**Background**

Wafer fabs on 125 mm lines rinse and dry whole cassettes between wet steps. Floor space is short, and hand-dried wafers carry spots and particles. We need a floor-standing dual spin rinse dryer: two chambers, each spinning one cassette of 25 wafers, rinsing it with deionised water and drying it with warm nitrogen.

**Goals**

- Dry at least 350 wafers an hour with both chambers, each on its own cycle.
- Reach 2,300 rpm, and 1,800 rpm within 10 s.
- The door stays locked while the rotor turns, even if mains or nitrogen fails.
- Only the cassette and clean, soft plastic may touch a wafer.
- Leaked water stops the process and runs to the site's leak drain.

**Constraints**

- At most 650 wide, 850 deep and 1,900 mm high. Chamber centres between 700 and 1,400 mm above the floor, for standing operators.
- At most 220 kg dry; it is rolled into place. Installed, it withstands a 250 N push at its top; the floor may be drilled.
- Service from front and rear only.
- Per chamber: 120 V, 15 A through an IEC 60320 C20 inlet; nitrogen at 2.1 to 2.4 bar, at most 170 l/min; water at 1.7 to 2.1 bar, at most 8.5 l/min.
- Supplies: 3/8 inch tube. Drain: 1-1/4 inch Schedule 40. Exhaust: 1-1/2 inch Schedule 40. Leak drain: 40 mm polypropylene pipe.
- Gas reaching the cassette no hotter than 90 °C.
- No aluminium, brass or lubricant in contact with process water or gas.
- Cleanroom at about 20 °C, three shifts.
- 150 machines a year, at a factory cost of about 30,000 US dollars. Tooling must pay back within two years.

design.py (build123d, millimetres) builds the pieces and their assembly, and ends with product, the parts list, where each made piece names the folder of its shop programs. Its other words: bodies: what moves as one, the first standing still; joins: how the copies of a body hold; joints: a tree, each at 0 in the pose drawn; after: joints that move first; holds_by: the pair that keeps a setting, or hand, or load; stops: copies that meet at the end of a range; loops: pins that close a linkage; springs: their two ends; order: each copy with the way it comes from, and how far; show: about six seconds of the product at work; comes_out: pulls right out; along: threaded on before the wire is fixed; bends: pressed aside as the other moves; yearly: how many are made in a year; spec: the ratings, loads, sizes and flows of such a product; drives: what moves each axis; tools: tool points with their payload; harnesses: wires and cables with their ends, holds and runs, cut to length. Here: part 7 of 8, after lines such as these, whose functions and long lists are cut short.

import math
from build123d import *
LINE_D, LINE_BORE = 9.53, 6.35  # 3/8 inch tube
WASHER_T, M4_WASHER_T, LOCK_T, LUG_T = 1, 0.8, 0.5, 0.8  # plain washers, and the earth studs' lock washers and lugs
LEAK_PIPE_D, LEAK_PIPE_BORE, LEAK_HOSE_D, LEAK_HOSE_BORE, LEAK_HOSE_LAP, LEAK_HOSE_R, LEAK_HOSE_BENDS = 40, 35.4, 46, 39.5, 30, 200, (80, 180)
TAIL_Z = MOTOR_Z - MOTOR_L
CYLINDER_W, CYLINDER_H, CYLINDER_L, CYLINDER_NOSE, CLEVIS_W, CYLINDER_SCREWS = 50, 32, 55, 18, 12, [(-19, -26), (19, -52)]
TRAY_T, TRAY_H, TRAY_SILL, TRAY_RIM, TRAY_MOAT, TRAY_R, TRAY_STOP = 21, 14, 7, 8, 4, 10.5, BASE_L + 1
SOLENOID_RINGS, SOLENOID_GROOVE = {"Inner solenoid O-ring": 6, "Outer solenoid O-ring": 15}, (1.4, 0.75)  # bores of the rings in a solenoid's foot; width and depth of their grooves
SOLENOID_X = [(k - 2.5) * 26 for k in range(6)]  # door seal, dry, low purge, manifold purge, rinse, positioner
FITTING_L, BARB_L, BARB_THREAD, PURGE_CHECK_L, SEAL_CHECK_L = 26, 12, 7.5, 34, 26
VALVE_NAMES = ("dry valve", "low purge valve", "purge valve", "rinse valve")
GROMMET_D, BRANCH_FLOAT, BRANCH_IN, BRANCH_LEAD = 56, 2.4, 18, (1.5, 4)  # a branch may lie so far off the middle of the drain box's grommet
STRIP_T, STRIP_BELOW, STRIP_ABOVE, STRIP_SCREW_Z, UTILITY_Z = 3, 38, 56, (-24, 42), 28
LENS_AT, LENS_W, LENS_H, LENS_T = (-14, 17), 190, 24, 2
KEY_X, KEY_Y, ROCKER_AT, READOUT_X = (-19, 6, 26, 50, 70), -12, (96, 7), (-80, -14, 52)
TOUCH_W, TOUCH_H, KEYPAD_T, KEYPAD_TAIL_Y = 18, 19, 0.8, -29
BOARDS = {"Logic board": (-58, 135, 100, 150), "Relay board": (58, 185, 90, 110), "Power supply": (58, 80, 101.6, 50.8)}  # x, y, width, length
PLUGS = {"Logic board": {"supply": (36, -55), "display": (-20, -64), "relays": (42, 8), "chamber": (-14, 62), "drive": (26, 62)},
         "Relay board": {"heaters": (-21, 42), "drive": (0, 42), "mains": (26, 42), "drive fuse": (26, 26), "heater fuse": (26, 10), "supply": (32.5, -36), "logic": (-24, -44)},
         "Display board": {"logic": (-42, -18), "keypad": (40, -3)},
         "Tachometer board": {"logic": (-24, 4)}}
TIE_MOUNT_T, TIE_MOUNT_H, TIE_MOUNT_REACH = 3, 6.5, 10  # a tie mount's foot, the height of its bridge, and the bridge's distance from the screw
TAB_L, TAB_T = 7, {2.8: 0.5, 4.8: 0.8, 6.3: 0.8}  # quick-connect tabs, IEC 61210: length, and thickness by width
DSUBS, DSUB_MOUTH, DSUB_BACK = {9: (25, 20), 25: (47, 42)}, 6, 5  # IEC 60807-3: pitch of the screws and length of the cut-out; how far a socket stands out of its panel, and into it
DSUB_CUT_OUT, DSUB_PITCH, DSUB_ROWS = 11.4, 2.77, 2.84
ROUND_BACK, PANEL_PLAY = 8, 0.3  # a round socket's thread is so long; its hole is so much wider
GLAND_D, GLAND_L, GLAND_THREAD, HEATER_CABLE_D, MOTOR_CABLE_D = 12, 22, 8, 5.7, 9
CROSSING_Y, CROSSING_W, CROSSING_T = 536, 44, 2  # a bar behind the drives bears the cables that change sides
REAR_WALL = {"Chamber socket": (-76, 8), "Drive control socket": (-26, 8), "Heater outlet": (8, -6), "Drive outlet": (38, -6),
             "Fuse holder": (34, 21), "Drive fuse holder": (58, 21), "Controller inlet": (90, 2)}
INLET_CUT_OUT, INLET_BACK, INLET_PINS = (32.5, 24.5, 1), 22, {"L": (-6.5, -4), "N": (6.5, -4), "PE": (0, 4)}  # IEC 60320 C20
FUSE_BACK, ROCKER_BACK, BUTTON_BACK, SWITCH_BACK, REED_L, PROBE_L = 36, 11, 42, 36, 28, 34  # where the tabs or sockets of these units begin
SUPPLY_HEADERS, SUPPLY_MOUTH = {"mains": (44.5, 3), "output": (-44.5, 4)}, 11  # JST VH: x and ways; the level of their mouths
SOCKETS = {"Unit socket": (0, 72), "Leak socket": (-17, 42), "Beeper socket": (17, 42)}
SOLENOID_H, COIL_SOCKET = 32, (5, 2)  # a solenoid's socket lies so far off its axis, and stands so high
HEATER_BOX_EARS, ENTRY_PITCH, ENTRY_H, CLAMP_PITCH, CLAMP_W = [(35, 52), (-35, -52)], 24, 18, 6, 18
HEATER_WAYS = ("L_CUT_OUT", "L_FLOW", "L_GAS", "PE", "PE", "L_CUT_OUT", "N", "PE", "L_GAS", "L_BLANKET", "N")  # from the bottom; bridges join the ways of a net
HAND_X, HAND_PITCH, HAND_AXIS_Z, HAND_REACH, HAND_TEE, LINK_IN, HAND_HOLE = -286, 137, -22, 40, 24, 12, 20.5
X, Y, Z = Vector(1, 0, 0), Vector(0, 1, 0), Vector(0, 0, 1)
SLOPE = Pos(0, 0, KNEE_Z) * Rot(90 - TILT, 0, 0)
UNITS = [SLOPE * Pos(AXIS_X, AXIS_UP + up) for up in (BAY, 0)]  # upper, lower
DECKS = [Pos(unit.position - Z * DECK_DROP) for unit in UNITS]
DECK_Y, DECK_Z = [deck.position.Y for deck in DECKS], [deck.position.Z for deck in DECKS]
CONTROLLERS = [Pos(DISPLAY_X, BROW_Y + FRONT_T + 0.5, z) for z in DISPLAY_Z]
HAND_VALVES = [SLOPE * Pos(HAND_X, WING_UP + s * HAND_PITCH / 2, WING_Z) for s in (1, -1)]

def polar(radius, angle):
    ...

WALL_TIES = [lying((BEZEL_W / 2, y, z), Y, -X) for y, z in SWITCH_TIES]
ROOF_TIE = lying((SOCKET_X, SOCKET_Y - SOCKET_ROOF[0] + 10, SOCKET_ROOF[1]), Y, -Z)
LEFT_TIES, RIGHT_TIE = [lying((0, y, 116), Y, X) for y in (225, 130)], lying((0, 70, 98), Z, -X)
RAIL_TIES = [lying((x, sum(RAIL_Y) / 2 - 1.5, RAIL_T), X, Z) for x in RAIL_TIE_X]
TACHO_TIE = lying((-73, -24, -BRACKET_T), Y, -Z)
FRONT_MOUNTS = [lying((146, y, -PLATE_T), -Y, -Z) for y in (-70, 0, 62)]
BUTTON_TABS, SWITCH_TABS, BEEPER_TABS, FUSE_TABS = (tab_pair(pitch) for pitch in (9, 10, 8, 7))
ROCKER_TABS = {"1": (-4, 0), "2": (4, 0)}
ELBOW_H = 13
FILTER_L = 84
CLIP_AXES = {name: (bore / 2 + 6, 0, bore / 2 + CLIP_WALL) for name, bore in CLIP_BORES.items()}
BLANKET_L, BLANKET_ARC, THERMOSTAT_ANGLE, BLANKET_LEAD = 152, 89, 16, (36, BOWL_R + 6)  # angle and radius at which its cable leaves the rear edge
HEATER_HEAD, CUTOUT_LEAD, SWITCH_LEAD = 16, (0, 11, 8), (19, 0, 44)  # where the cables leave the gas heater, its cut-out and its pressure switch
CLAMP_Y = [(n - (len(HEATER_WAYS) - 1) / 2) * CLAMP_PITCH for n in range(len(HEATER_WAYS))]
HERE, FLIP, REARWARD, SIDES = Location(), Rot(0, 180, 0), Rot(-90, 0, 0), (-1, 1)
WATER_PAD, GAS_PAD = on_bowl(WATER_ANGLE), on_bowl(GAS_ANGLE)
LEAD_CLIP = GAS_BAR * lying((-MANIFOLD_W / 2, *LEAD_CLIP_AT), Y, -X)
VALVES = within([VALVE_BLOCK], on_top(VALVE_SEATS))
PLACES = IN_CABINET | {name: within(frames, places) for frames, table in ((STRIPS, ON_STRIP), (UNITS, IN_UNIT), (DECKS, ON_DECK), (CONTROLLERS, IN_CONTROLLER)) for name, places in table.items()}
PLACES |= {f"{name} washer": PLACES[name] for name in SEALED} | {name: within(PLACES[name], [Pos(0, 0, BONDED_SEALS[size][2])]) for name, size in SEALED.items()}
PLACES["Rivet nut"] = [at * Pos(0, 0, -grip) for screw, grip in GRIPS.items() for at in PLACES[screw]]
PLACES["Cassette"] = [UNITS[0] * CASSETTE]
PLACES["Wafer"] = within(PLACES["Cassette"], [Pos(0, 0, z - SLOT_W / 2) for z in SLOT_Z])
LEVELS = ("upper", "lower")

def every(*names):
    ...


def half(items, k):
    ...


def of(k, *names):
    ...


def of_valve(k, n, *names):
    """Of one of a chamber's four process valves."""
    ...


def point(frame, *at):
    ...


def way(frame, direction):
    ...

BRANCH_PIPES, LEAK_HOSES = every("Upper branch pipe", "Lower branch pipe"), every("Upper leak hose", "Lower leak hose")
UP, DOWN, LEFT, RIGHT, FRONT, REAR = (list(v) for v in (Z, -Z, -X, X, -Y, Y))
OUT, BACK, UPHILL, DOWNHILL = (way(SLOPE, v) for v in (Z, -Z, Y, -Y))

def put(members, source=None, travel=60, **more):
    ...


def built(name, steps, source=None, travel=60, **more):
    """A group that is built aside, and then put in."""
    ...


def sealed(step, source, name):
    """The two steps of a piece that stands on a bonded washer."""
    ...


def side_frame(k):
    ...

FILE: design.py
def bowl_steps(k):
    def step(source, *names, **more):
        return put(of(k, *names), source, **more)

    level, water, gas, beside = LEVELS[k], way(SLOPE * WATER_PAD, Z), way(SLOPE * GAS_PAD, Z), way(SLOPE * LEAD_CLIP, Z)
    water_gasket, gas_gasket = of(k, "Manifold gasket")
    nozzles = [fitted for nozzle, swirl in zip(of(k, "Nozzle"), of(k, "Swirl core")) for fitted in built(nozzle.lower(), [put([nozzle]), put([swirl], water)], way(SLOPE * WATER_PAD, -Z))]
    return [
        step(None, "Bowl shell"), step(BACK, "Bowl back"), step(BACK, "Bowl boss"), step(water, "Water pad"), step(gas, "Gas pad"),
        *built(f"{level} trough", [step(None, "Drain trough"), step(BACK, "Drain tube")], DOWNHILL),
        step(OUT, "Front plate"), step(RIGHT, "Blanket heater"), put([water_gasket], water), put([gas_gasket], gas),
        *built(f"{level} spray bar", [step(None, "Water manifold"), *nozzles, step(OUT, "Manifold plug"), step(BACK, "Water fitting")], water),
        step(water, "Manifold washer"), step(water, "Water manifold screw"), step(gas, "Gas manifold"), *sealed(step, gas, "Heater cutout"),
        step(gas, "Gas manifold screw"), step(gas, "Elbow fitting"), *sealed(step, BACK, "Cartridge heater"), step(beside, "Lead clip"), step(beside, "Lead clip screw"),
        step(BACK, "Door switch"), *[put(list(pair), OUT) for pair in zip(of(k, "Button body"), of(k, "Stop button", "Start button"))], step(BACK, "Button nut"),
        step(BACK, "Bowl seal"), step(BACK, "Seal adapter"), step(BACK, "Fluid seal"), step(BACK, "Seal circlip"), step(BACK, "Motor mount"), step(BACK, "Bowl screw"),
        step(BACK, "Front tie mount", "Rear tie mount"), step(BACK, "Front tie screw", "Rear tie screw"), step(LEFT, "Bundle clip"), step(LEFT, "Bundle clip screw"),
        *built(f"{level} left cradle", [step(None, "Left cradle"), put(half(of(k, "Tab nut"), 0), BACK), step(RIGHT, "Cradle earth stud", "Heater box nut"), step(LEFT, "Cradle tie nut"),
                                        step(RIGHT, "Cradle tie mount"), step(RIGHT, "Cradle tie screw"), step(UP, "Cable grommet")], BACK, 300),
        *built(f"{level} right cradle", [step(None, "Right cradle"), put(half(of(k, "Tab nut"), 1), BACK)], BACK, 300),
        put(half(of(k, "Cradle screw"), 0), LEFT), put(half(of(k, "Cradle screw"), 1), RIGHT), step(OUT, "Tab screw"),
        *built(f"{level} motor", [step(None, "Motor case", "Motor shaft"), step(OUT, "Shaft spacer"), step(UPHILL, "Shaft key")], BACK), step(BACK, "Motor screw"),
        *built(f"{level} bracket", [step(None, "Positioner bracket"), step(DOWNHILL, "Tachometer standoff")], BACK), step(BACK, "Bracket screw"),
        step(BACK, "Counterweight"), step(RIGHT, "Weight screw"), step(BACK, "Pivot post"),
        *built(f"{level} linkage", [step(None, "Cylinder body", "Cylinder rod"), step(UPHILL, "Lever"), step(BACK, "Clevis pin"), step(BACK, "Roller washer"), step(BACK, "Follower roller"), step(BACK, "Roller screw")], BACK),
        step(BACK, "Cylinder screw", "Pivot washer"), step(BACK, "Pivot screw"), step(OUT, "Pivot nut", "Cylinder nut"), step(BACK, "Cam"), step(RIGHT, "Cam screw"),
        step(BACK, "Tachometer disc"), step(BACK, "Disc washer"), step(BACK, "Disc lock washer"), step(BACK, "Disc screw"),
        *built(f"{level} tachometer", [step(None, "Tachometer board"), step(UPHILL, "Light barrier")], path=[[-28, 0, 0], way(SLOPE, Z * -60)]), step(UPHILL, "Tachometer screw", travel=100),
        *built(f"{level} drive plate", [step(None, "Drive plate"), step(OUT, "Drive pin"), step(OUT, "Hub O-ring")], OUT),
        *built(f"{level} rotor cage", [step(None, "Rotor disc"), step(OUT, "Cassette stop"), step(OUT, "Support rod", "Guide rod"), step(OUT, "Rotor ring"),
                                       step(UPHILL, "Rod sleeve"), step(OUT, "Retaining rod", travel=180), step(BACK, "Rod screw")], OUT),
        step(OUT, "Bolt seal"), step(OUT, "Rotor bolt")]


def door_steps(k):
    def step(source, *names, **more):
        return put(of(k, *names), source, **more)

    level = LEVELS[k]
    return [
        *built(f"{level} hung door", [
            step(None, "Door"), step(LEFT, "Feed plug"), step(BACK, "Door magnet", "Feed O-ring"), step(BACK, "Magnet plug"), step(OUT, "Handle"), step(BACK, "Handle screw"),
            step(BACK, "Window"), step(OUT, "Window screw"), step(BACK, "Door seal"),
            *built(f"{level} top hinge", [step(None, "Upper hinge block"), step(DOWNHILL, "Hinge pin"), step(DOWNHILL, "Hinge washer")], UPHILL),
            *built(f"{level} bottom hinge", [step(None, "Hollow pin"), step(UPHILL, "Pin O-ring"), step(DOWNHILL, "Block O-ring"), step(DOWNHILL, "Tail O-ring"),
                                             step(DOWNHILL, "Lower hinge block"), step(DOWNHILL, "Pin jam screw"), *sealed(step, BACK, "Seal barb")], DOWNHILL)], OUT),
        step(OUT, "Hinge screw")]


def valve_steps(k, n):
    def step(source, *names):
        return put(of_valve(k, n, *names), source)

    valve = f"{LEVELS[k]} {VALVE_NAMES[n]}"
    piston = built(f"{valve} piston", [step(None, "Valve piston"), step(DOWN, "Piston O-ring"), step(DOWN, "Stem O-ring")], UP)
    return [*built(f"{valve} head", [step(None, "Valve cylinder"), *sealed(step, FRONT, "Valve barb"), *piston, step(DOWN, "Valve diaphragm"), step(DOWN, "Valve poppet")], UP),
            step(UP, "Valve spring"), step(UP, "Valve cover"), step(UP, "Valve cover screw")]


def unit_steps(k):
    def step(source, *names, **more):
        return put(of(k, *names), source, **more)

    level = LEVELS[k]
    pilots = [step(None, "Pilot manifold"), *sealed(step, REAR, "Pilot barb"), step(REAR, "Gas outlet fitting", "Purge orifice", "Manifold orifice"), step(LEFT, "Gas inlet fitting"),
              *sealed(step, RIGHT, "Supply pressure switch"), step(UP, *SOLENOID_RINGS), step(UP, "Solenoid valve")]
    glands, nuts = of(k, "Cable gland", "Earth gland", "Heater inlet"), of(k, "Gland nut", "Heater inlet nut")
    box = [step(None, "Heater box"), put(glands[:3], FRONT), put(glands[3:], REAR), put(nuts[:3], path=[[0, 8, 0], [-50, 0, 0]]), put(nuts[3:], path=[[0, -8, 0], [-50, 0, 0]])]
    return [
        step(None, "Unit base"), step(UP, "Isolator"),
        *built(f"{level} valves", [step(None, "Valve block"), step(FRONT, "Water inlet elbow"), step(FRONT, "Valve inlet fitting", "Purge check valve"), step(REAR, "Valve outlet fitting"),
                                   *sealed(step, LEFT, "Heater pressure switch"), step(RIGHT, "Gallery plug"), *[fitted for n in range(len(VALVES)) for fitted in valve_steps(k, n)],
                                   step(FRONT, "Gas link", "Purge link"), *built(f"{level} pilots", pilots, FRONT)], UP),
        *built(f"{level} door lock", [step(None, "Lock block"), *sealed(step, LEFT, "Lock barb"), *sealed(step, RIGHT, "Seal pressure switch"),
                                      *sealed(step, UP, "Seal check valve"), *sealed(step, UP, "Vent solenoid")], UP),
        step(UP, "Valve block screw", "Lock block screw"), step(UP, "Tie rail", "Base tie mount"), step(UP, "Pilot manifold screw", "Base tie screw"),
        *built(f"{level} sockets", [step(None, "Socket bracket"), step(REAR, *SOCKETS), step(FRONT, "Unit socket screw", "Socket nut")], UP), step(UP, "Socket bracket screw"),
        *built(f"{level} bowl", bowl_steps(k), UP), *[put(half(of(k, "Isolator screw"), n), path=[[0, 0, 25], [100 * s, 0, 0]]) for n, s in enumerate(SIDES)],
        *built(f"{level} heater box", box, LEFT), step(LEFT, "Heater box screw", "Cradle lock washer"), step(LEFT, "Cradle earth nut", "Heater box lid"), step(LEFT, "Heater lid screw"),
        step(BACK, "Drain hose"), put(of(k, "Hose clamp")[:1], BACK), put(of(k, "Hose clamp")[1:], REAR),
        *built(f"{level} drain box", [step(None, "Drain box"), step(FRONT, "Hose spigot"), *sealed(step, REAR, "Resistivity probe"), step(REAR, "Drain grommet"),
                                      step(UP, "Drain screen"), step(UP, "Lid gasket"), step(UP, "Drain lid"), step(UP, "Drain lid screw")], REAR),
        step(DOWN, "Drain box screw")]


def controller_steps(k):
    def step(source, *names):
        return put(of(k, *names), source)

    def both_sides(name):
        return [put(half(of(k, name), 0), LEFT), put(half(of(k, name), 1), RIGHT)]

    level = LEVELS[k]
    return [
        step(None, "Controller tray"), step(DOWN, "Board standoff", "Tray earth stud"), step(UP, "Tray nut"), put(half(of(k, "Lid nut"), 0), RIGHT), put(half(of(k, "Lid nut"), 1), LEFT),
        step(FRONT, "Controller inlet nut"), step(REAR, *REAR_WALL), step(REAR, "Controller inlet screw"), step(FRONT, "Rear socket screw", "Outlet nut", "Fuse nut"),
        step(UP, *BOARDS), step(UP, "Board screw", "Tray lock washer"),
        *built(f"{level} controller front", [step(None, "Bezel"), step(FRONT, "Display lens", "Power switch"), step(FRONT, "Keypad"),
                                             *built(f"{level} display", [step(None, "Display board"), step(FRONT, "Readout")], REAR), step(REAR, "Display screw")], FRONT),
        *both_sides("Bezel screw"), step(UP, "Tray earth nut"), step(UP, "Controller lid"), *both_sides("Controller lid screw"), step(DOWN, "Controller shelf"), step(DOWN, "Tray screw")]


def strip_steps(k):
    return [put(of(k, "Utility strip")), put(of(k, "Earth stud"), REAR), put(of(k, "Nitrogen filter", "Bulkhead union", "Earth lock washer"), FRONT),
            put(of(k, "Bulkhead nut", "Mains inlet", "Beeper"), REAR), put(of(k, "Inlet screw"), REAR), put(of(k, "Beeper nut") + of(k, "Earth nut")[:1], FRONT)]


def deck_steps(k):
    """The tray is let down into its leak hose; the unit is lifted over the tray's sill and pushed onto its branch pipe."""
    screws, washers = of(k, "Base screw"), of(k, "Base screw washer")
    return [*built(f"{LEVELS[k]} tray", [put(of(k, "Shelf")), put(of(k, "Tray drain"), DOWN)], path=[[0, 0, LEAK_HOSE_LAP + 5], [0, -700, 0]]),
            *([] if k else STACK_HEAD_STEPS), put([BRANCH_PIPES[k]], FRONT, 700),
            *built(f"{LEVELS[k]} unit", unit_steps(k), path=[[0, -BRANCH_IN - 3, 0], [0, 0, TRAY_SILL + 1], [0, -700, 0]]),
            *[put(fixings[:2], path=[[0, 0, 48], [0, -150, 0]]) for fixings in (washers, screws)], put(washers[2:], UP), put(screws[2:], UP)]


STACK_STEPS = [put(["Tail pipe-1"], UP, 1500), put(["Pipe tee-2"], path=[[0, 0, 35], [0, 200, 0]]), put(["Riser pipe-1"], UP, 1200),
               put(every("Pipe strap"), FRONT), put(every("Strap screw"), FRONT), put(["Drain trap-1"], path=[[0, 0, -35], [0, 200, 0]]), put(["Drain stub-1"], REAR)]

STACK_HEAD_STEPS = [put(["Pipe tee-1"], path=[[0, 0, 35], [0, 200, 0]]), put(["Vent pipe-1"], UP, 700), put(["Exhaust elbow-1"], path=[[0, 0, 35], [0, 200, 0]]), put(["Exhaust stub-1"], REAR)]
HAND_VALVE_STEPS = [put(["Nitrogen tee-1"]), put(["Valve link-1"], UPHILL), put(["Valve link-2"], DOWNHILL), put(of(0, "Hand valve body", "Hand valve plug"), UPHILL),
                    put(of(1, "Hand valve body", "Hand valve plug"), DOWNHILL), put(["Valve plate-1"], OUT), put(every("Valve nut"), OUT), put(every("Valve handle"), OUT)]
CROSSING_NUTS = [copy for copy, at in zip(every("Rivet nut"), PLACES["Rivet nut"]) if math.isclose(at.position.Y, CROSSING_Y)]
ORDER = [
    *built("left side frame", side_frame(0)), put(every("Cross tube", "Rear bearer", "Stack bearer", "Rack bearer"), RIGHT), *built("right side frame", side_frame(1), RIGHT),
    *[put([copy for copy, at in zip(every("Rivet nut"), PLACES["Rivet nut"]) if math.dist(way(at, Z), side) < 0.01 and copy not in CROSSING_NUTS], side) for side in (UP, LEFT, RIGHT, FRONT, REAR, OUT)],
    put(CROSSING_NUTS, UP),
    *[put(list(pair), DOWN) for pair in zip(every("Castor fork"), every("Castor wheel"))],
    *[step for foot, lock in zip(every("Levelling foot"), every("Foot nut")) for step in built(foot.lower(), [put([foot]), put([lock], UP)], DOWN)],
    *[step for k, s in enumerate(SIDES) for step in (put(of(k, "Motor drive"), path=[[30 * s, 0, -60], [0, -450, 0]]), put(of(k, "Motor drive screw"), path=[[130 * s, 0, 0], [0, 0, 1450]]))],
    *[put(every(name), path=[[0, -30, 0], [0, 0, 1450]]) for name in ("Cable channel", "Cable spine")], put(every("Channel screw", "Spine screw"), FRONT),
    *STACK_STEPS,
    *built("pan", [put(["Floor-1"]), put(every("Hose stand", "Leak sensor"), UP), put(every("Leak sensor screw"), UP)], FRONT, 700), put(["Leak outlet-1"], DOWN),
    *[put(every("Floor screw")[n::2], path=[[0, 0, 50], [0, 100 * s, 0]]) for n, s in enumerate(SIDES)],
    *built("upper leak hose", [put(LEAK_HOSES[:1]), put(of(0, "Stand hose clamp"), DOWN)], path=[[0, 0, LEAK_HOSE_LAP + 5], [0, -50, 0], [0, 0, 1600]]),
    *built("lower leak hose", [put(LEAK_HOSES[1:]), put(of(1, "Stand hose clamp"), DOWN)], UP, 1600), put(every("Leak hose clamp"), UP),
    put(["Crossing bar-1"], path=[[0, 0, 10], [450, 0, 0]]), *[put([screw], path=[[0, 0, 30], [60 * s, 0, 0]]) for screw, s in zip(every("Crossing screw"), SIDES)],
    *deck_steps(1), *deck_steps(0),
    *[step for k in (1, 0) for step in (*built(f"{LEVELS[k]} controller", controller_steps(k), FRONT, 700), put(of(k, "Shelf screw"), UP))],
    *[step for k in (1, 0) for step in (*built(f"{LEVELS[k]} utilities", strip_steps(k), REAR), put(of(k, "Strip screw"), REAR))],
    put(every("Earth nut")[1::2], path=[[0, -12, 0], [0, 0, 45], [0, 60, 0]]),
    put(every("Rear base panel", "Rear lower panel", "Rear upper panel"), REAR), put(every("Rear washer"), REAR), put(every("Rear screw"), REAR),
    put(["Top panel-1"], UP), put(every("Top washer"), UP), put(every("Top screw"), UP),
    put(["Left panel-1"], LEFT), put(of(0, "Side washer"), LEFT), put(of(0, "Side screw"), LEFT),
    put(["Right panel-1"], RIGHT), put(of(1, "Side washer"), RIGHT), put(of(1, "Side screw"), RIGHT),
    put(every("Chamber panel"), OUT), put(every("Chamber panel screw"), OUT), put(["Base panel-1"], FRONT),
    *built("controller cover", [put(["Controller panel-1"]), put(every("Card pocket"), FRONT)], FRONT), put(every("Front screw"), FRONT),
    put(every("Screw cap")[:3], FRONT), put(every("Screw cap")[3:], OUT), put(every("Status card"), RIGHT),
    *built("valve bracket", [put(["Valve bracket-1"]), put(every("Valve plate nut"), BACK)], LEFT), put(every("Valve bracket screw"), LEFT),
    *built("hand valves", HAND_VALVE_STEPS, OUT), put(every("Valve plate screw"), OUT),
    *built("load", [put(["Cassette-1"]), put(every("Wafer"), UPHILL, 130)], OUT, 260), *door_steps(0), *door_steps(1),
]


# ---- Wiring and tubing, for each chamber
# Mains 120 V 15 A, from a circuit with a ground-fault interrupter: inlet > power loom > controller's inlet; live > power switch > relay board, and there through three fuses to drive (7 A), heaters (8 A) and power supply (1 A); neutral > relay board.
# Earth: inlet > stud of the utility strip > frame; second stud > power loom > tray's stud; from two more studs by the drive and heater cables > motor drive > motor, and heater box > bowl's cradle, gas heater and heater pressure switch.
# Motor 375 W, 4.2 A: relay board > power loom > motor drive > motor cable; logic board > signal loom (0 to 5 V, brake, enable) > motor drive. Without mains or enable the drive shorts the motor through its resistor.
# Heaters, 3.7 A: relay board > power loom > heater box > blanket with its thermostats; and > heater pressure switch > cut-out in the outgoing gas > cartridge heater > neutral.
# 24 V 1.6 A, fused at 1.5 A: power supply > logic board > signal loom > unit harness > seven solenoids, both buttons, three switches, the leak sensor and the beeper. The logic board makes 5 V for display, keypad, tachometer and probe.
# Interlock: 24 V > leak sensor's contact > stop button's break contact > supply pressure switch > door switch > start button, or the hold relay's own contact (feeds that relay, the heaters' relays
#   and the seal, dry and purge solenoids) > seal pressure switch (feeds the drive's relay, its enable input and the rinse solenoid). Any break drops all behind it until start is pressed again.
# Positioner: its solenoid is fed ahead of the interlock, so that it holds the rotor while the door is open; it turns the rods with about 10 N at most. The door is freed only when the index beam reports the rotor upright.
# Door lock: seal solenoid > check valve > lock block > door seal. The gas stays trapped if mains or nitrogen fails; the vent solenoid, which the tachometer's pulses hold off in hardware, lets it out.
# Nitrogen 2.1 to 2.4 bar: tee > hand valve > filter > pilot manifold > dry valve, or orifice and low purge valve > gas manifold; > orifice, check valve and purge valve > water manifold; > solenoids > pilots, door seal, positioner.
# Water 1.7 to 2.1 bar: bulkhead union > rinse valve > water manifold > nozzles > trough > drain box > stack > trap. The site's valve shuts the supply off.
# Leaks: tray > leak hose > pan in the floor > outlet at the rear. The pan's two sensors stop both chambers, which shuts their rinse valves.
# Controllers and chamber units are wired on the bench and plugged at their rear; no wire crosses a joint. What passes from a base or the frame to the sprung bowl hangs in a free bow.
# Screens end on the D-sub shells, on the M17 shell and on the drives' screen plates; those of probe and tachometer only at the unit's socket. Splices are crimped and sealed, receptacles insulated, and every wire has a numbered sleeve.
def places_in(frame):
    return lambda *at: point(frame, *at)


def end(k, name, by, at, out, row=X, n=0, pins=None, leaves=None, **more):
    """An end on chamber k's copy n of a piece, in that piece's own axes; leaves is the way of the cable out of an angled plug."""
    place = half(PLACES[name], k)[n]
    return ({"on": of(k, name)[n], "by": by, "at": point(place, *at), "out": way(place, out), "row": way(place, out.cross(leaves) if leaves else row)} | more
            | ({"pins": {pin: point(place, *p) for pin, p in pins.items()}} if pins else {}) | ({"exit": way(place, leaves)} if leaves else {}))


def contacts(k, name, by, places, level, out=-Z, n=0, **more):
    """An end whose wires go each to its own tab, cup or lead, on one level of the piece."""
    middle = [sum(axis) / len(places) for axis in zip(*places.values())]
    return end(k, name, by, (*middle, level), out, n=n, pins={pin: (*at, level) for pin, at in places.items()}, **more)


def solder_cups(k, name, ways, side):
    """Behind a D-sub connector; side is 1 for a female one, -1 for a male."""
    long_row = (ways + 1) // 2
    return contacts(k, name, "solder", {str(n + 1): (side * (n % long_row + n // long_row / 2 - ways // 4) * DSUB_PITCH, (0.5 - n // long_row) * DSUB_ROWS) for n in range(ways)}, -DSUB_BACK)


def leads(k, name, circle, *pins):
    """Behind a round socket."""
    return contacts(k, name, "lead", {pin: polar(circle / 2, 360 * n / len(pins)) for n, pin in enumerate(pins)}, -ROUND_BACK)


def ring(k, washer, stud, out, n=0, **more):
    return end(k, washer, "ring M4", (0, 0, LOCK_T), out, Z, n, **more) | {"on": of(k, stud)[n]}


def header(k, board, ref, **more):
    return {"board": of(k, board)[0], "ref": ref, **more}


def tie(copy, place, across):
    """A cable tie on a copy, round a bundle that is so thick."""
    return {"tie": copy, "at": point(place, 0, 0, across / 2), "along": way(place, Y)}


def tie_on(k, name, place, across, n=0):
    return tie(of(k, name)[n], half(PLACES[name], k)[n] * place, across)


def grip(k, name, at, along, n=0):
    place = half(PLACES[name], k)[n]
    return {"by": of(k, name)[n], "at": point(place, *at), "along": way(place, along)}


def inline(by, at, along):
    """A splice, or the end of a jacket."""
    return {"by": by, "at": at, "along": along}


def splice(start, finish, share=0.5):
    """In the straight bundle between two ties."""
    return inline("splice", [a + share * (b - a) for a, b in zip(start["at"], finish["at"])], start["along"])


def covered(cover, *via):
    return {"via": list(via), "cover": cover}


def cable(kind, start, finish, cores=(), **more):
    return {"kind": kind, "from": start, "to": finish, **({"cores": [list(core) for core in cores]} if cores else {}), **more}


def harness(k, name, after, ends, runs, holds=None, wires=(), cables=()):
    lists = {"holds": holds, "runs": runs, "wires": [list(wire) for wire in wires], "cables": list(cables)}
    return {"name": f"{LEVELS[k].title()} {name}", "after": after, "ends": ends} | {key: items for key, items in lists.items() if items}


BRIDGE = Pos(TIE_MOUNT_REACH, 0, TIE_MOUNT_H)
MAINS_A, DRIVE_A, BLANKET_A, GAS_A, SUPPLY_A, LOGIC_A, COIL_A, CHAIN_A, SIGNAL_A = 8.5, 4.2, 2.4, 1.3, 0.6, 0.6, 0.03, 0.3, 0.01
COILS = [f"{valve}_COIL" for valve in ("SEAL", "DRY", "LOW_PURGE", "PURGE", "RINSE", "POSITIONER", "VENT")]
# The 25 ways from controller to chamber unit, with their currents; the first 24 are those of the logic board's socket
CHAMBER_WAYS = [("PROBE", SIGNAL_A), ("NTC", SIGNAL_A), ("+5V", 0.05), ("+24V", 0.08), *[(coil, COIL_A) for coil in COILS], ("HOME_IN", SIGNAL_A),
                ("PROBE_RETURN", SIGNAL_A), ("GND", SIGNAL_A), ("TACHO_IN", SIGNAL_A), ("GND", 0.05), ("BEEP_COIL", 0.02), ("+24V", CHAIN_A), ("START", CHAIN_A),
                ("STOP_OK", SIGNAL_A), ("GAS_OK", SIGNAL_A), ("SHUT", CHAIN_A), ("LOCKED", 0.05), ("SAFE", 0.2), ("GND", 0.02)]
WAY = {net: n + 1 for n, (net, _) in enumerate(CHAMBER_WAYS)}
DRIVE_WAYS, RELAY_WAYS = ("SPEED", "BRAKE_OUT", "GND", "LOCKED"), ("RUN", "BLANKET", "GAS_HEAT", "GND", "LOCKED", "SAFE")
CORE_COLOURS = ("white", "brown", "green", "yellow", "grey", "pink", "blue", "red", "black", "violet", "grey-pink", "red-blue", "white-green", "brown-green", "white-yellow", "yellow-brown",
                "white-grey", "grey-brown", "white-pink", "pink-brown", "white-blue", "brown-blue", "white-red", "brown-red", "white-black")  # DIN 47100


def colour(net):
    """Of a single wire at 24 V or less."""
    return "violet" if net.endswith("_COIL") else {"+24V": "red", "+24V_IN": "red", "+5V": "orange", "GND": "blue", "SAFE": "brown", "LOCKED": "yellow"}.get(net, "grey")


def controller_harnesses(k):
    """Laid on the bench, when the front is on and before the lid."""
    case, after = places_in(CONTROLLERS[k]), of(k, "Bezel screw")[-1]
    logic_x, display_x = BOARDS["Logic board"][0] + PLUGS["Logic board"]["display"][0], LENS_AT[0] + PLUGS["Display board"]["logic"][0]
    folds = [case(logic_x, 50, -13), *[case(display_x, y, z) for y, z in ((50, -13), (36, -13), (36, 6), (25, 6))]]  # the ribbon steps sideways in two folds, and arches into the display's plug

    def inlet(pin):
        return contacts(k, "Controller inlet", "spade 6.3", {pin: INLET_PINS[pin]}, -INLET_BACK)

    def earth(n):
        return ring(k, "Tray lock washer", "Tray earth stud", -Y, n)

    def relay(ref, coding, **more):
        return header(k, "Relay board", ref, keyed=f"coding keys {coding}", **more)

    def supply(name):
        x, ways = SUPPLY_HEADERS[name]
        return end(k, "Power supply", f"JST VH {ways}", (x, 0, SUPPLY_MOUTH), Z, Y)

    def fuse(name, holder, ref, net, amps, *way_there):
        return harness(k, name, after, {"board": header(k, "Relay board", ref), "holder": contacts(k, holder, "spade 4.8", FUSE_TABS, -FUSE_BACK)}, [["board", *way_there, "holder"]],
                       wires=[("L", "board.2", "holder.1", "AWG14 black", amps), (net, "board.1", "holder.2", "AWG14 red", amps)])

    return [
        harness(k, "controller mains", after,
                {"live": inlet("L"), "neutral": inlet("N"), "board": relay("J1", "A"), "switch": contacts(k, "Power switch", "spade 4.8", ROCKER_TABS, -ROCKER_BACK)},
                [["live", 112, "rear"], ["neutral", 80, case(90, 255, 10), "board"], ["board", 70, case(98, 220, 12), "rear"], covered("sleeve", "rear", 106, "front"), ["front", 56, "switch"]],
                {name: tie_on(k, "Controller tray", place, 8) for name, place in zip(("front", "rear"), WALL_TIES)},
                [("L_IN", "live.L", "switch.1", "AWG14 black", MAINS_A), ("L", "switch.2", "board.2", "AWG14 black", MAINS_A), ("N", "neutral.N", "board.1", "AWG14 white", MAINS_A)]),
        harness(k, "controller earth", after, {"inlet": inlet("PE"), "stud": earth(2)}, [["inlet", 70, case(78, 260, -16), "stud"]], wires=[("PE", "inlet.PE", "stud.1", "AWG14 green-yellow")]),
        fuse("drive fuse leads", "Drive fuse holder", "F1", "L_DRIVE", DRIVE_A, 115, case(78, 222, 22)),
        fuse("heater fuse leads", "Fuse holder", "F2", "L_HEAT", BLANKET_A + GAS_A, 135, case(66, 205, 22)),
        harness(k, "heater outlet leads", after, {"board": header(k, "Relay board", "J2", fitted_in_place=True), "outlet": leads(k, "Heater outlet", 6, "1", "2", "4", "PE"), "stud": earth(0)},
                [["board", 105, case(28, 245, 10), "outlet"], ["outlet", 75, case(-2, 268, -20), "stud"]],
                wires=[("L_BLANKET", "board.1", "outlet.1", "AWG16 black", BLANKET_A), ("N", "board.2", "outlet.4", "AWG16 white", BLANKET_A + GAS_A),
                       ("L_GAS", "board.3", "outlet.2", "AWG16 red", GAS_A), ("PE", "stud.1", "outlet.PE", "AWG16 green-yellow")]),
        harness(k, "drive outlet leads", after, {"board": relay("J3", "B", fitted_in_place=True), "outlet": leads(k, "Drive outlet", 6, "1", "3", "PE"), "stud": earth(1)},
                [["board", 100, case(52, 245, 9), "outlet"], ["outlet", 75, case(28, 268, -20), "stud"]],
                wires=[("L_MOTOR", "board.2", "outlet.1", "AWG16 black", DRIVE_A), ("N", "board.1", "outlet.3", "AWG16 white", DRIVE_A), ("PE", "stud.1", "outlet.PE", "AWG16 green-yellow")]),
        harness(k, "supply mains leads", after, {"board": header(k, "Relay board", "J4"), "supply": supply("mains")}, [covered("twisted", "board", 95, case(95, 115, 14), "supply")],
                wires=[("L_SUPPLY", "board.1", "supply.3", "AWG18 black", SUPPLY_A), ("N", "board.2", "supply.1", "AWG18 white", SUPPLY_A)]),
        harness(k, "24 V leads", after, {"supply": supply("output"), "board": header(k, "Logic board", "J1")}, [covered("twisted", "supply", 70, case(-4, 80, 12), "board")],
                wires=[("+24V_IN", "supply.1", "board.1", "AWG20 red", LOGIC_A), ("GND", "supply.4", "board.2", "AWG20 blue", LOGIC_A)]),
        harness(k, "relay link", after, {"logic": header(k, "Logic board", "J3"), "relays": header(k, "Relay board", "J5")}, [covered("sleeve", "logic", 90, case(9, 142, 12), "relays")],
                wires=[(net, f"logic.{n + 1}", f"relays.{n + 1}", f"AWG24 {colour(net)}", 0.05) for n, net in enumerate(RELAY_WAYS)]),
        harness(k, "chamber socket leads", after,
                {"board": header(k, "Logic board", "J2"), "ground": inline("splice", case(-75, 258, 12), REAR), "socket": solder_cups(k, "Chamber socket", 25, 1)},
                [["board", 75, "ground", 58, "socket"]],
                wires=[(net, "ground.1" if n + 1 in (16, 25) else f"board.{n + 1}", f"socket.{n + 1}", f"AWG24 {colour(net)}", amps) for n, (net, amps) in enumerate(CHAMBER_WAYS)]
                + [("GND", "board.16", "ground.1", "AWG24 blue", 0.07)]),
        harness(k, "drive control leads", after, {"board": header(k, "Logic board", "J4"), "socket": solder_cups(k, "Drive control socket", 9, 1)}, [covered("twisted", "board", 140, case(-30, 220, 8), "socket")],
                wires=[(net, f"board.{n + 1}", f"socket.{n + 1}", f"AWG24 {colour(net)}", SIGNAL_A) for n, net in enumerate(DRIVE_WAYS)]),
        harness(k, "display ribbon", after, {"logic": header(k, "Logic board", "J5", exit=FRONT), "display": header(k, "Display board", "J1", exit=UP)},
                [{"via": ["logic", 104, *folds, "display"], "dressed": True}], cables=[cable("ribbon 14-way", "logic", "display", amps=0.3)]),
        harness(k, "keypad tail", of(k, "Display screw")[-1], {"keypad": end(k, "Keypad", "lead", (KEY_X[2], KEYPAD_TAIL_Y, 0), -Z), "display": header(k, "Display board", "J2")},
                [["keypad", 40, case(KEY_X[2], 9, KEYPAD_TAIL_Y), case(KEY_X[2], 17, KEYPAD_TAIL_Y + 4), "display"]], cables=[cable("FFC 6-way 1.0 pitch", "keypad", "display", amps=SIGNAL_A)])]


def hose(start, finish, diameter):
    return cable({4: "PU hose 4x2.5", LINE_D: "white PFA hose 9.53x6.35"}[diameter], start, finish, d=diameter)


def barb(k, name, n=0, length=BARB_L):
    return end(k, name, "fitting", (0, 0, length), Z, n=n)


def unit_harness(k):
    """Everything at 24 V and less on a chamber unit, from its three sockets; the positioner's tube shares two of its ties."""
    deck, unit = places_in(DECKS[k]), places_in(UNITS[k])
    coil_plug = ("JST XA 2", (0, -COIL_SOCKET[0], SOLENOID_H + COIL_SOCKET[1]), Z)
    coils = [net.lower() for net in COILS]
    holds = {"roof": tie_on(k, "Socket bracket", ROOF_TIE, 10), **{f"base {n}": tie_on(k, "Base tie mount", BRIDGE, across, n) for n, across in enumerate((4.4, 4.4, 2.4))},
             "bracket": tie_on(k, "Positioner bracket", TACHO_TIE, 4.4), "right": tie_on(k, "Right cradle", RIGHT_TIE, 4),
             **{f"left {n}": tie_on(k, "Left cradle", place, 9) for n, place in enumerate(LEFT_TIES)}, **{f"rail {n}": tie_on(k, "Tie rail", place, 6.8) for n, place in enumerate(RAIL_TIES)},
             **{f"front {n}": tie_on(k, "Front tie mount", BRIDGE, 3.8, n) for n in range(len(FRONT_MOUNTS))}}
    ends = {"socket": solder_cups(k, "Unit socket", 25, -1), "leak": leads(k, "Leak socket", 3, "1", "3", "4"), "beeper": leads(k, "Beeper socket", 3, "1", "4"),
            "probe": end(k, "Resistivity probe", "M12 4", (0, 0, PROBE_L), Z, leaves=-X), "tacho": header(k, "Tachometer board", "J1"),
            **{coil: end(k, "Solenoid valve", *coil_plug, n=n, keyed="numbered sleeve, and the length of its branch") for n, coil in enumerate(coils[:-1])},
            coils[-1]: end(k, "Vent solenoid", *coil_plug, keyed="numbered sleeve, and the length of its branch"),
            "gas": contacts(k, "Supply pressure switch", "flag 6.3", SWITCH_TABS, SWITCH_BACK + TAB_L / 2, X, row=Y), "seal": contacts(k, "Seal pressure switch", "spade 6.3", SWITCH_TABS, SWITCH_BACK, Z),
            **{name: contacts(k, "Button body", "spade 2.8", BUTTON_TABS, -BUTTON_BACK, n=n) for n, name in enumerate(("stop", "start"))},
            "door": end(k, "Door switch", "M8 3", (0, 0, -REED_L), -Z, leaves=Vector(0.6, -0.8)),
            **{net: splice(holds["left 0"], holds["left 1"], share) for net, share in (("+24V", 1 / 3), ("SAFE", 2 / 3))}, "SHUT": splice(holds["front 0"], holds["front 1"]),
            **{net: splice(holds[f"rail {n}"], holds[f"rail {n + 1}"]) for n, net in enumerate(("LOCKED", "STOP_OK", "GAS_OK"))},
            "pilot": barb(k, "Pilot barb", 5), "cylinder": end(k, "Cylinder body", "fitting", (0, -CYLINDER_NOSE - CYLINDER_L - BARB_L, 0), -Y)}
    runs = [["socket", 49, "roof"], ["roof", 110, deck(-84, 322, 62), "leak"], ["roof", 110, deck(-60, 322, 62), "beeper"],
            ["roof", 145, deck(-68, 314, 76), deck(-52, 298, 48), deck(-38, 320, 21), "base 0", 85, "base 1", 78, deck(-34, 462, 26), "probe"],
            ["roof", 285, deck(-71, 314, 89), deck(-71, 302, 112), deck(-71, 335, 138), deck(-72, 420, 140), "bracket", 93, unit(-57, 6, TAIL_Z - 25), "tacho"],
            covered("braid", "roof", 135, deck(-88, 288, 92), "left 0"), ["left 0", 32, "+24V", 32, "SAFE", 32, "left 1"], covered("braid", "left 1", 120, deck(-100, 70, 85), "rail 0"),
            ["rail 0", 26, "LOCKED", 26, "rail 1", 26, "STOP_OK", 26, "rail 2", 26, "GAS_OK", 26, "rail 3"],
            *[[f"rail {n // 2}", (75, 85)[n % 2], deck(x, 54, 98), coil] for n, (x, coil) in enumerate(zip(SOLENOID_X, coils))], ["rail 1", 70, deck(-8, 44, 86), coils[-1]],
            covered("sleeve", "rail 3", 88, deck(94, 49, 63), deck(103, 42, 52), deck(96, 34, 30), "seal"),
            covered("sleeve", "rail 3", 96, deck(92, 53, 63), deck(100, 62, 56), deck(98, 86, 28), "base 2"), ["base 2", 85, deck(120, 122, 22), "gas"],
            covered("braid", "rail 3", 70, "right", 156, deck(97, 70, 130), unit(118, -98, -62), "front 0"), ["right", 100, deck(100, 78, 130), unit(120, -125, -100), "start"],
            ["front 0", 35, "SHUT", 35, "front 1", 63, "front 2"], ["front 1", 85, "door"], ["front 2", 110, unit(152, 108, -80), "stop"],
            ["pilot", 235, deck(60, 122, 62), deck(0, 128, 72), deck(-70, 100, 98), "left 1"], ["left 0", 262, deck(-96, 300, 114), deck(-90, 380, 106), deck(-102, 435, 100), "cylinder"]]

    def wire(net, start, finish, amps):
        return net, start, finish, f"AWG22 PTFE {colour(net)}", amps

    def from_socket(net, finish, number=None):
        number = number or WAY[net]
        return wire(net, f"socket.{number}", finish, CHAMBER_WAYS[number - 1][1])

    def cores(*numbers):
        return [(CHAMBER_WAYS[number - 1][0], str(number), str(n + 1), CORE_COLOURS[n], CHAMBER_WAYS[number - 1][1]) for n, number in enumerate(numbers)]

    feeds = ["SAFE"] * 4 + ["LOCKED", "+24V", "+24V"]
    chain = [("STOP_OK", "stop.2", "gas.1"), ("GAS_OK", "gas.2", "door.1"), ("SHUT", "door.4", "start.1")]
    wires = [from_socket("+24V", "+24V.1", 4), *[from_socket(net, f"{net}.1") for net in ("SAFE", "LOCKED", "STOP_OK", "GAS_OK", "SHUT")],
             *[wire(feed, f"{feed}.1", f"{coil}.1", COIL_A) for feed, coil in zip(feeds, coils)], *[from_socket(net, f"{coil}.2") for net, coil in zip(COILS, coils)],
             from_socket("+24V", "leak.1", 18), from_socket("GND", "leak.3", 25), wire("LEAK_OK", "leak.4", "stop.1", CHAIN_A),
             *[wire(net, f"{net}.1", pin, CHAIN_A) for net, *pins in chain for pin in pins], from_socket("START", "start.2"),
             wire("SAFE", "SAFE.1", "seal.1", 0.08), wire("LOCKED", "seal.2", "LOCKED.1", 0.08), wire("+24V", "+24V.1", "beeper.1", 0.02), from_socket("BEEP_COIL", "beeper.4")]
    tacho = [(f"{net}>{net.removesuffix('_IN')}" if net.endswith("_IN") else net, *rest) for net, *rest in cores(16, 12, 15, 3)]
    return harness(k, "unit harness", of(k, "Drain box screw")[-1], ends, runs, holds, wires,
                   [cable("4x0.14 screened cable", "socket", "probe", cores(2, 1, 14, 13)), cable("4x0.14 screened cable", "socket", "tacho", tacho), hose("pilot", "cylinder", 4)])


def heater_harnesses(k):
    """The cable of each heater and switch is threaded through its gland to the terminals, before the box's lid goes on."""
    deck, unit, after = places_in(DECKS[k]), places_in(UNITS[k]), of(k, "Heater box screw")[-1]

    def clamps(side, *ways):
        pins = {str(n): (side * CLAMP_W / 2, CLAMP_Y[n - 1], ENTRY_H) for n in ways}
        return end(k, "Heater box", "spring", [sum(axis) / len(ways) for axis in zip(*pins.values())], X * side, Y, pins=pins)

    def gland(name, n=0):
        return grip(k, name, (0, 0, GLAND_L / 2), Z, n)

    def breakout(y, lift):
        """Beside the bundle's clip; lifted, it turns the cables away from the cradle's edge."""
        clip = half(PLACES["Bundle clip"], k)[0]
        return {"at": point(clip * Pos(0, y, lift), *CLIP_AXES["Bundle clip"]), "along": way(clip, Vector(0, 1, 2 * lift / y))}

    def own_cable(source, box, *cores):
        """Cores: the way in the box, colour, amps."""
        return cable(f"{len(cores)}x0.75 silicone cable", source, box, [(HEATER_WAYS[clamp - 1], str(pin + 1), str(clamp), *rest) for pin, (clamp, *rest) in enumerate(cores)], d=HEATER_CABLE_D)

    angle, radius = BLANKET_LEAD
    return [
        harness(k, "heater cables", after,
                {"cut-out": end(k, "Heater cutout", "lead", CUTOUT_LEAD, Y), "gas heater": end(k, "Cartridge heater", "lead", (0, 0, HEATER_HEAD), Z),
                 "blanket": end(k, "Blanket heater", "lead", (*polar(radius, angle), -BLANKET_L / 2), -Z), "box 0": clamps(1, 1, 2), "box 1": clamps(1, 6, 7, 5), "box 2": clamps(1, 10, 11)},
                [["cut-out", 100, "Lead clip", 145, deck(-128, 245, 325), "above"], ["gas heater", 118, deck(-110, 280, 335), "above"],
                 ["blanket", 130, unit(96, 77, -275), "right", 97, "left", 112, unit(-100, 74, -287), "above"], ["above", 18, "Bundle clip", 19.5, "below"],
                 *[["below", length, deck(-133, y, z), f"gland {n}", 46, f"box {n}"] for n, (length, y, z) in enumerate(((185, 208, 150), (150, 217, 168), (110, 224, 184)))]],
                {**{name: grip(k, name, at, Y) for name, at in CLIP_AXES.items()}, **{f"gland {n}": gland("Cable gland", n) for n in range(3)},
                 "above": breakout(18, 0), "below": breakout(-19, 3),
                 **{name: tie_on(k, "Rear tie mount", BRIDGE, HEATER_CABLE_D, n) for n, name in enumerate(("right", "left"))}},
                cables=[own_cable("cut-out", "box 0", (1, "red", GAS_A), (2, "black", GAS_A)), own_cable("gas heater", "box 1", (6, "black", GAS_A), (7, "white", GAS_A), (5, "green-yellow")),
                        own_cable("blanket", "box 2", (10, "black", BLANKET_A), (11, "white", BLANKET_A))]),
        harness(k, "pressure switch cable", after, {"switch": end(k, "Heater pressure switch", "lead", SWITCH_LEAD, X, Y), "box": clamps(-1, 3, 2, 4)},
                [["switch", 285, deck(-140, 290, 22), deck(-135, 315, 42), deck(-134, 345, 70), deck(-133, 412, 88), "gland", 46, "box"]], {"gland": gland("Cable gland", 3)},
                cables=[own_cable("switch", "box", (3, "black", GAS_A), (2, "red", GAS_A), (4, "green-yellow"))]),
        harness(k, "cradle earth", after, {"box": clamps(-1, 5), "stud": ring(k, "Cradle lock washer", "Cradle earth stud", Y)}, [["box", 47, "gland", 85, deck(-120, 400, 112), "stud"]],
                {"gland": gland("Earth gland")}, [("PE", "box.5", "stud.1", "AWG16 green-yellow")]),
        harness(k, "heater inlet leads", after, {"inlet": leads(k, "Heater inlet", 6, "1", "2", "4", "PE"), "box": clamps(-1, 7, 8, 9, 10)}, [["inlet", 30, "box"]],
                wires=[("L_BLANKET", "inlet.1", "box.10", "AWG16 black", BLANKET_A), ("N", "inlet.4", "box.7", "AWG16 white", BLANKET_A + GAS_A),
                       ("L_GAS", "inlet.2", "box.9", "AWG16 red", GAS_A), ("PE", "inlet.PE", "box.8", "AWG16 green-yellow")])]

def tubes(k):
    deck, valve, z = places_in(DECKS[k]), places_in(HAND_VALVES[k]), DECK_Z[k] + UTILITY_Z
    valves, unit_done, utilities = f"@{LEVELS[k]} valves", of(k, "Drain box screw")[-1], of(k, "Strip screw")[-1]

    def tube(name, after, diameter, start, finish, *via, **holds):
        return harness(k, f"{name} tube", after, {"in": start, "out": finish}, [["in", *via, "out"]], holds, cables=[hose("in", "out", diameter)])

    def nut_of(name, n=0, at=(0, 0, FITTING_L), out=Z):
        """The tube butts on the shoulder behind the nut."""
        return end(k, name, "fitting", tuple(Vector(at) - out * LINK_IN), out, n=n)

    elbow, up = {"at": (0, FITTING_L, ELBOW_H), "out": Y}, (1, -1)[k]
    outside = ([valve(0, 95, HAND_AXIS_Z - 40), [HAND_X, 400, 1220], [-275, 640, 1060]], [valve(4, -170, HAND_AXIS_Z - 30), [-262, 290, 600], [-250, 600, 520]])[k]
    return [
        *[tube(f"{name} pilot", valves, 4, barb(k, "Pilot barb", n + 1), barb(k, "Valve barb", n), (71, 56, 56, 71)[n]) for n, name in enumerate(VALVE_NAMES)],
        tube("seal feed", unit_done, 4, barb(k, "Pilot barb"), barb(k, "Seal check valve", length=SEAL_CHECK_L), 210, deck(-62, 118, 70), deck(-52, 85, 122), deck(-40, 42, 112)),
        tube("door seal", of(k, "Hinge screw")[-1], 4, barb(k, "Lock barb"), barb(k, "Seal barb"), 112, deck(-92, 36, 45), "cradle", 86, cradle=tie_on(k, "Cradle tie mount", BRIDGE, 4)),
        tube("gas riser", unit_done, LINE_D, nut_of("Valve outlet fitting"), nut_of("Elbow fitting", **elbow), 490, deck(-60, 272, 65), deck(-82, 302, 200), deck(-100, 325, 320), deck(-114, 290, 378)),
        tube("water riser", unit_done, LINE_D, nut_of("Valve outlet fitting", 1), nut_of("Water fitting"), 465, deck(62, 283, 75), deck(84, 305, 200), deck(76, 328, 310), deck(66, 305, 364)),
        tube("gas supply", utilities, LINE_D, nut_of("Nitrogen filter", at=(0, 0, -FILTER_L), out=-Z), nut_of("Gas inlet fitting"), (430, 518)[k], deck(-172, 300, 26), deck(-172, 125, 25)),
        tube("water supply", utilities, LINE_D, nut_of("Bulkhead union", at=(0, 0, -FITTING_L), out=-Z), nut_of("Water inlet elbow", **elbow), (420, 508)[k], deck(166, 380, 27), deck(164, 205, 25)),
        tube("hand valve", every("Valve plate screw")[-1], LINE_D, nut_of("Hand valve body", at=(0, up * HAND_REACH, HAND_AXIS_Z), out=Y * up), nut_of("Nitrogen filter"), (845, 1010)[k], *outside, [-250, 745, z], [-195, 768, z])]
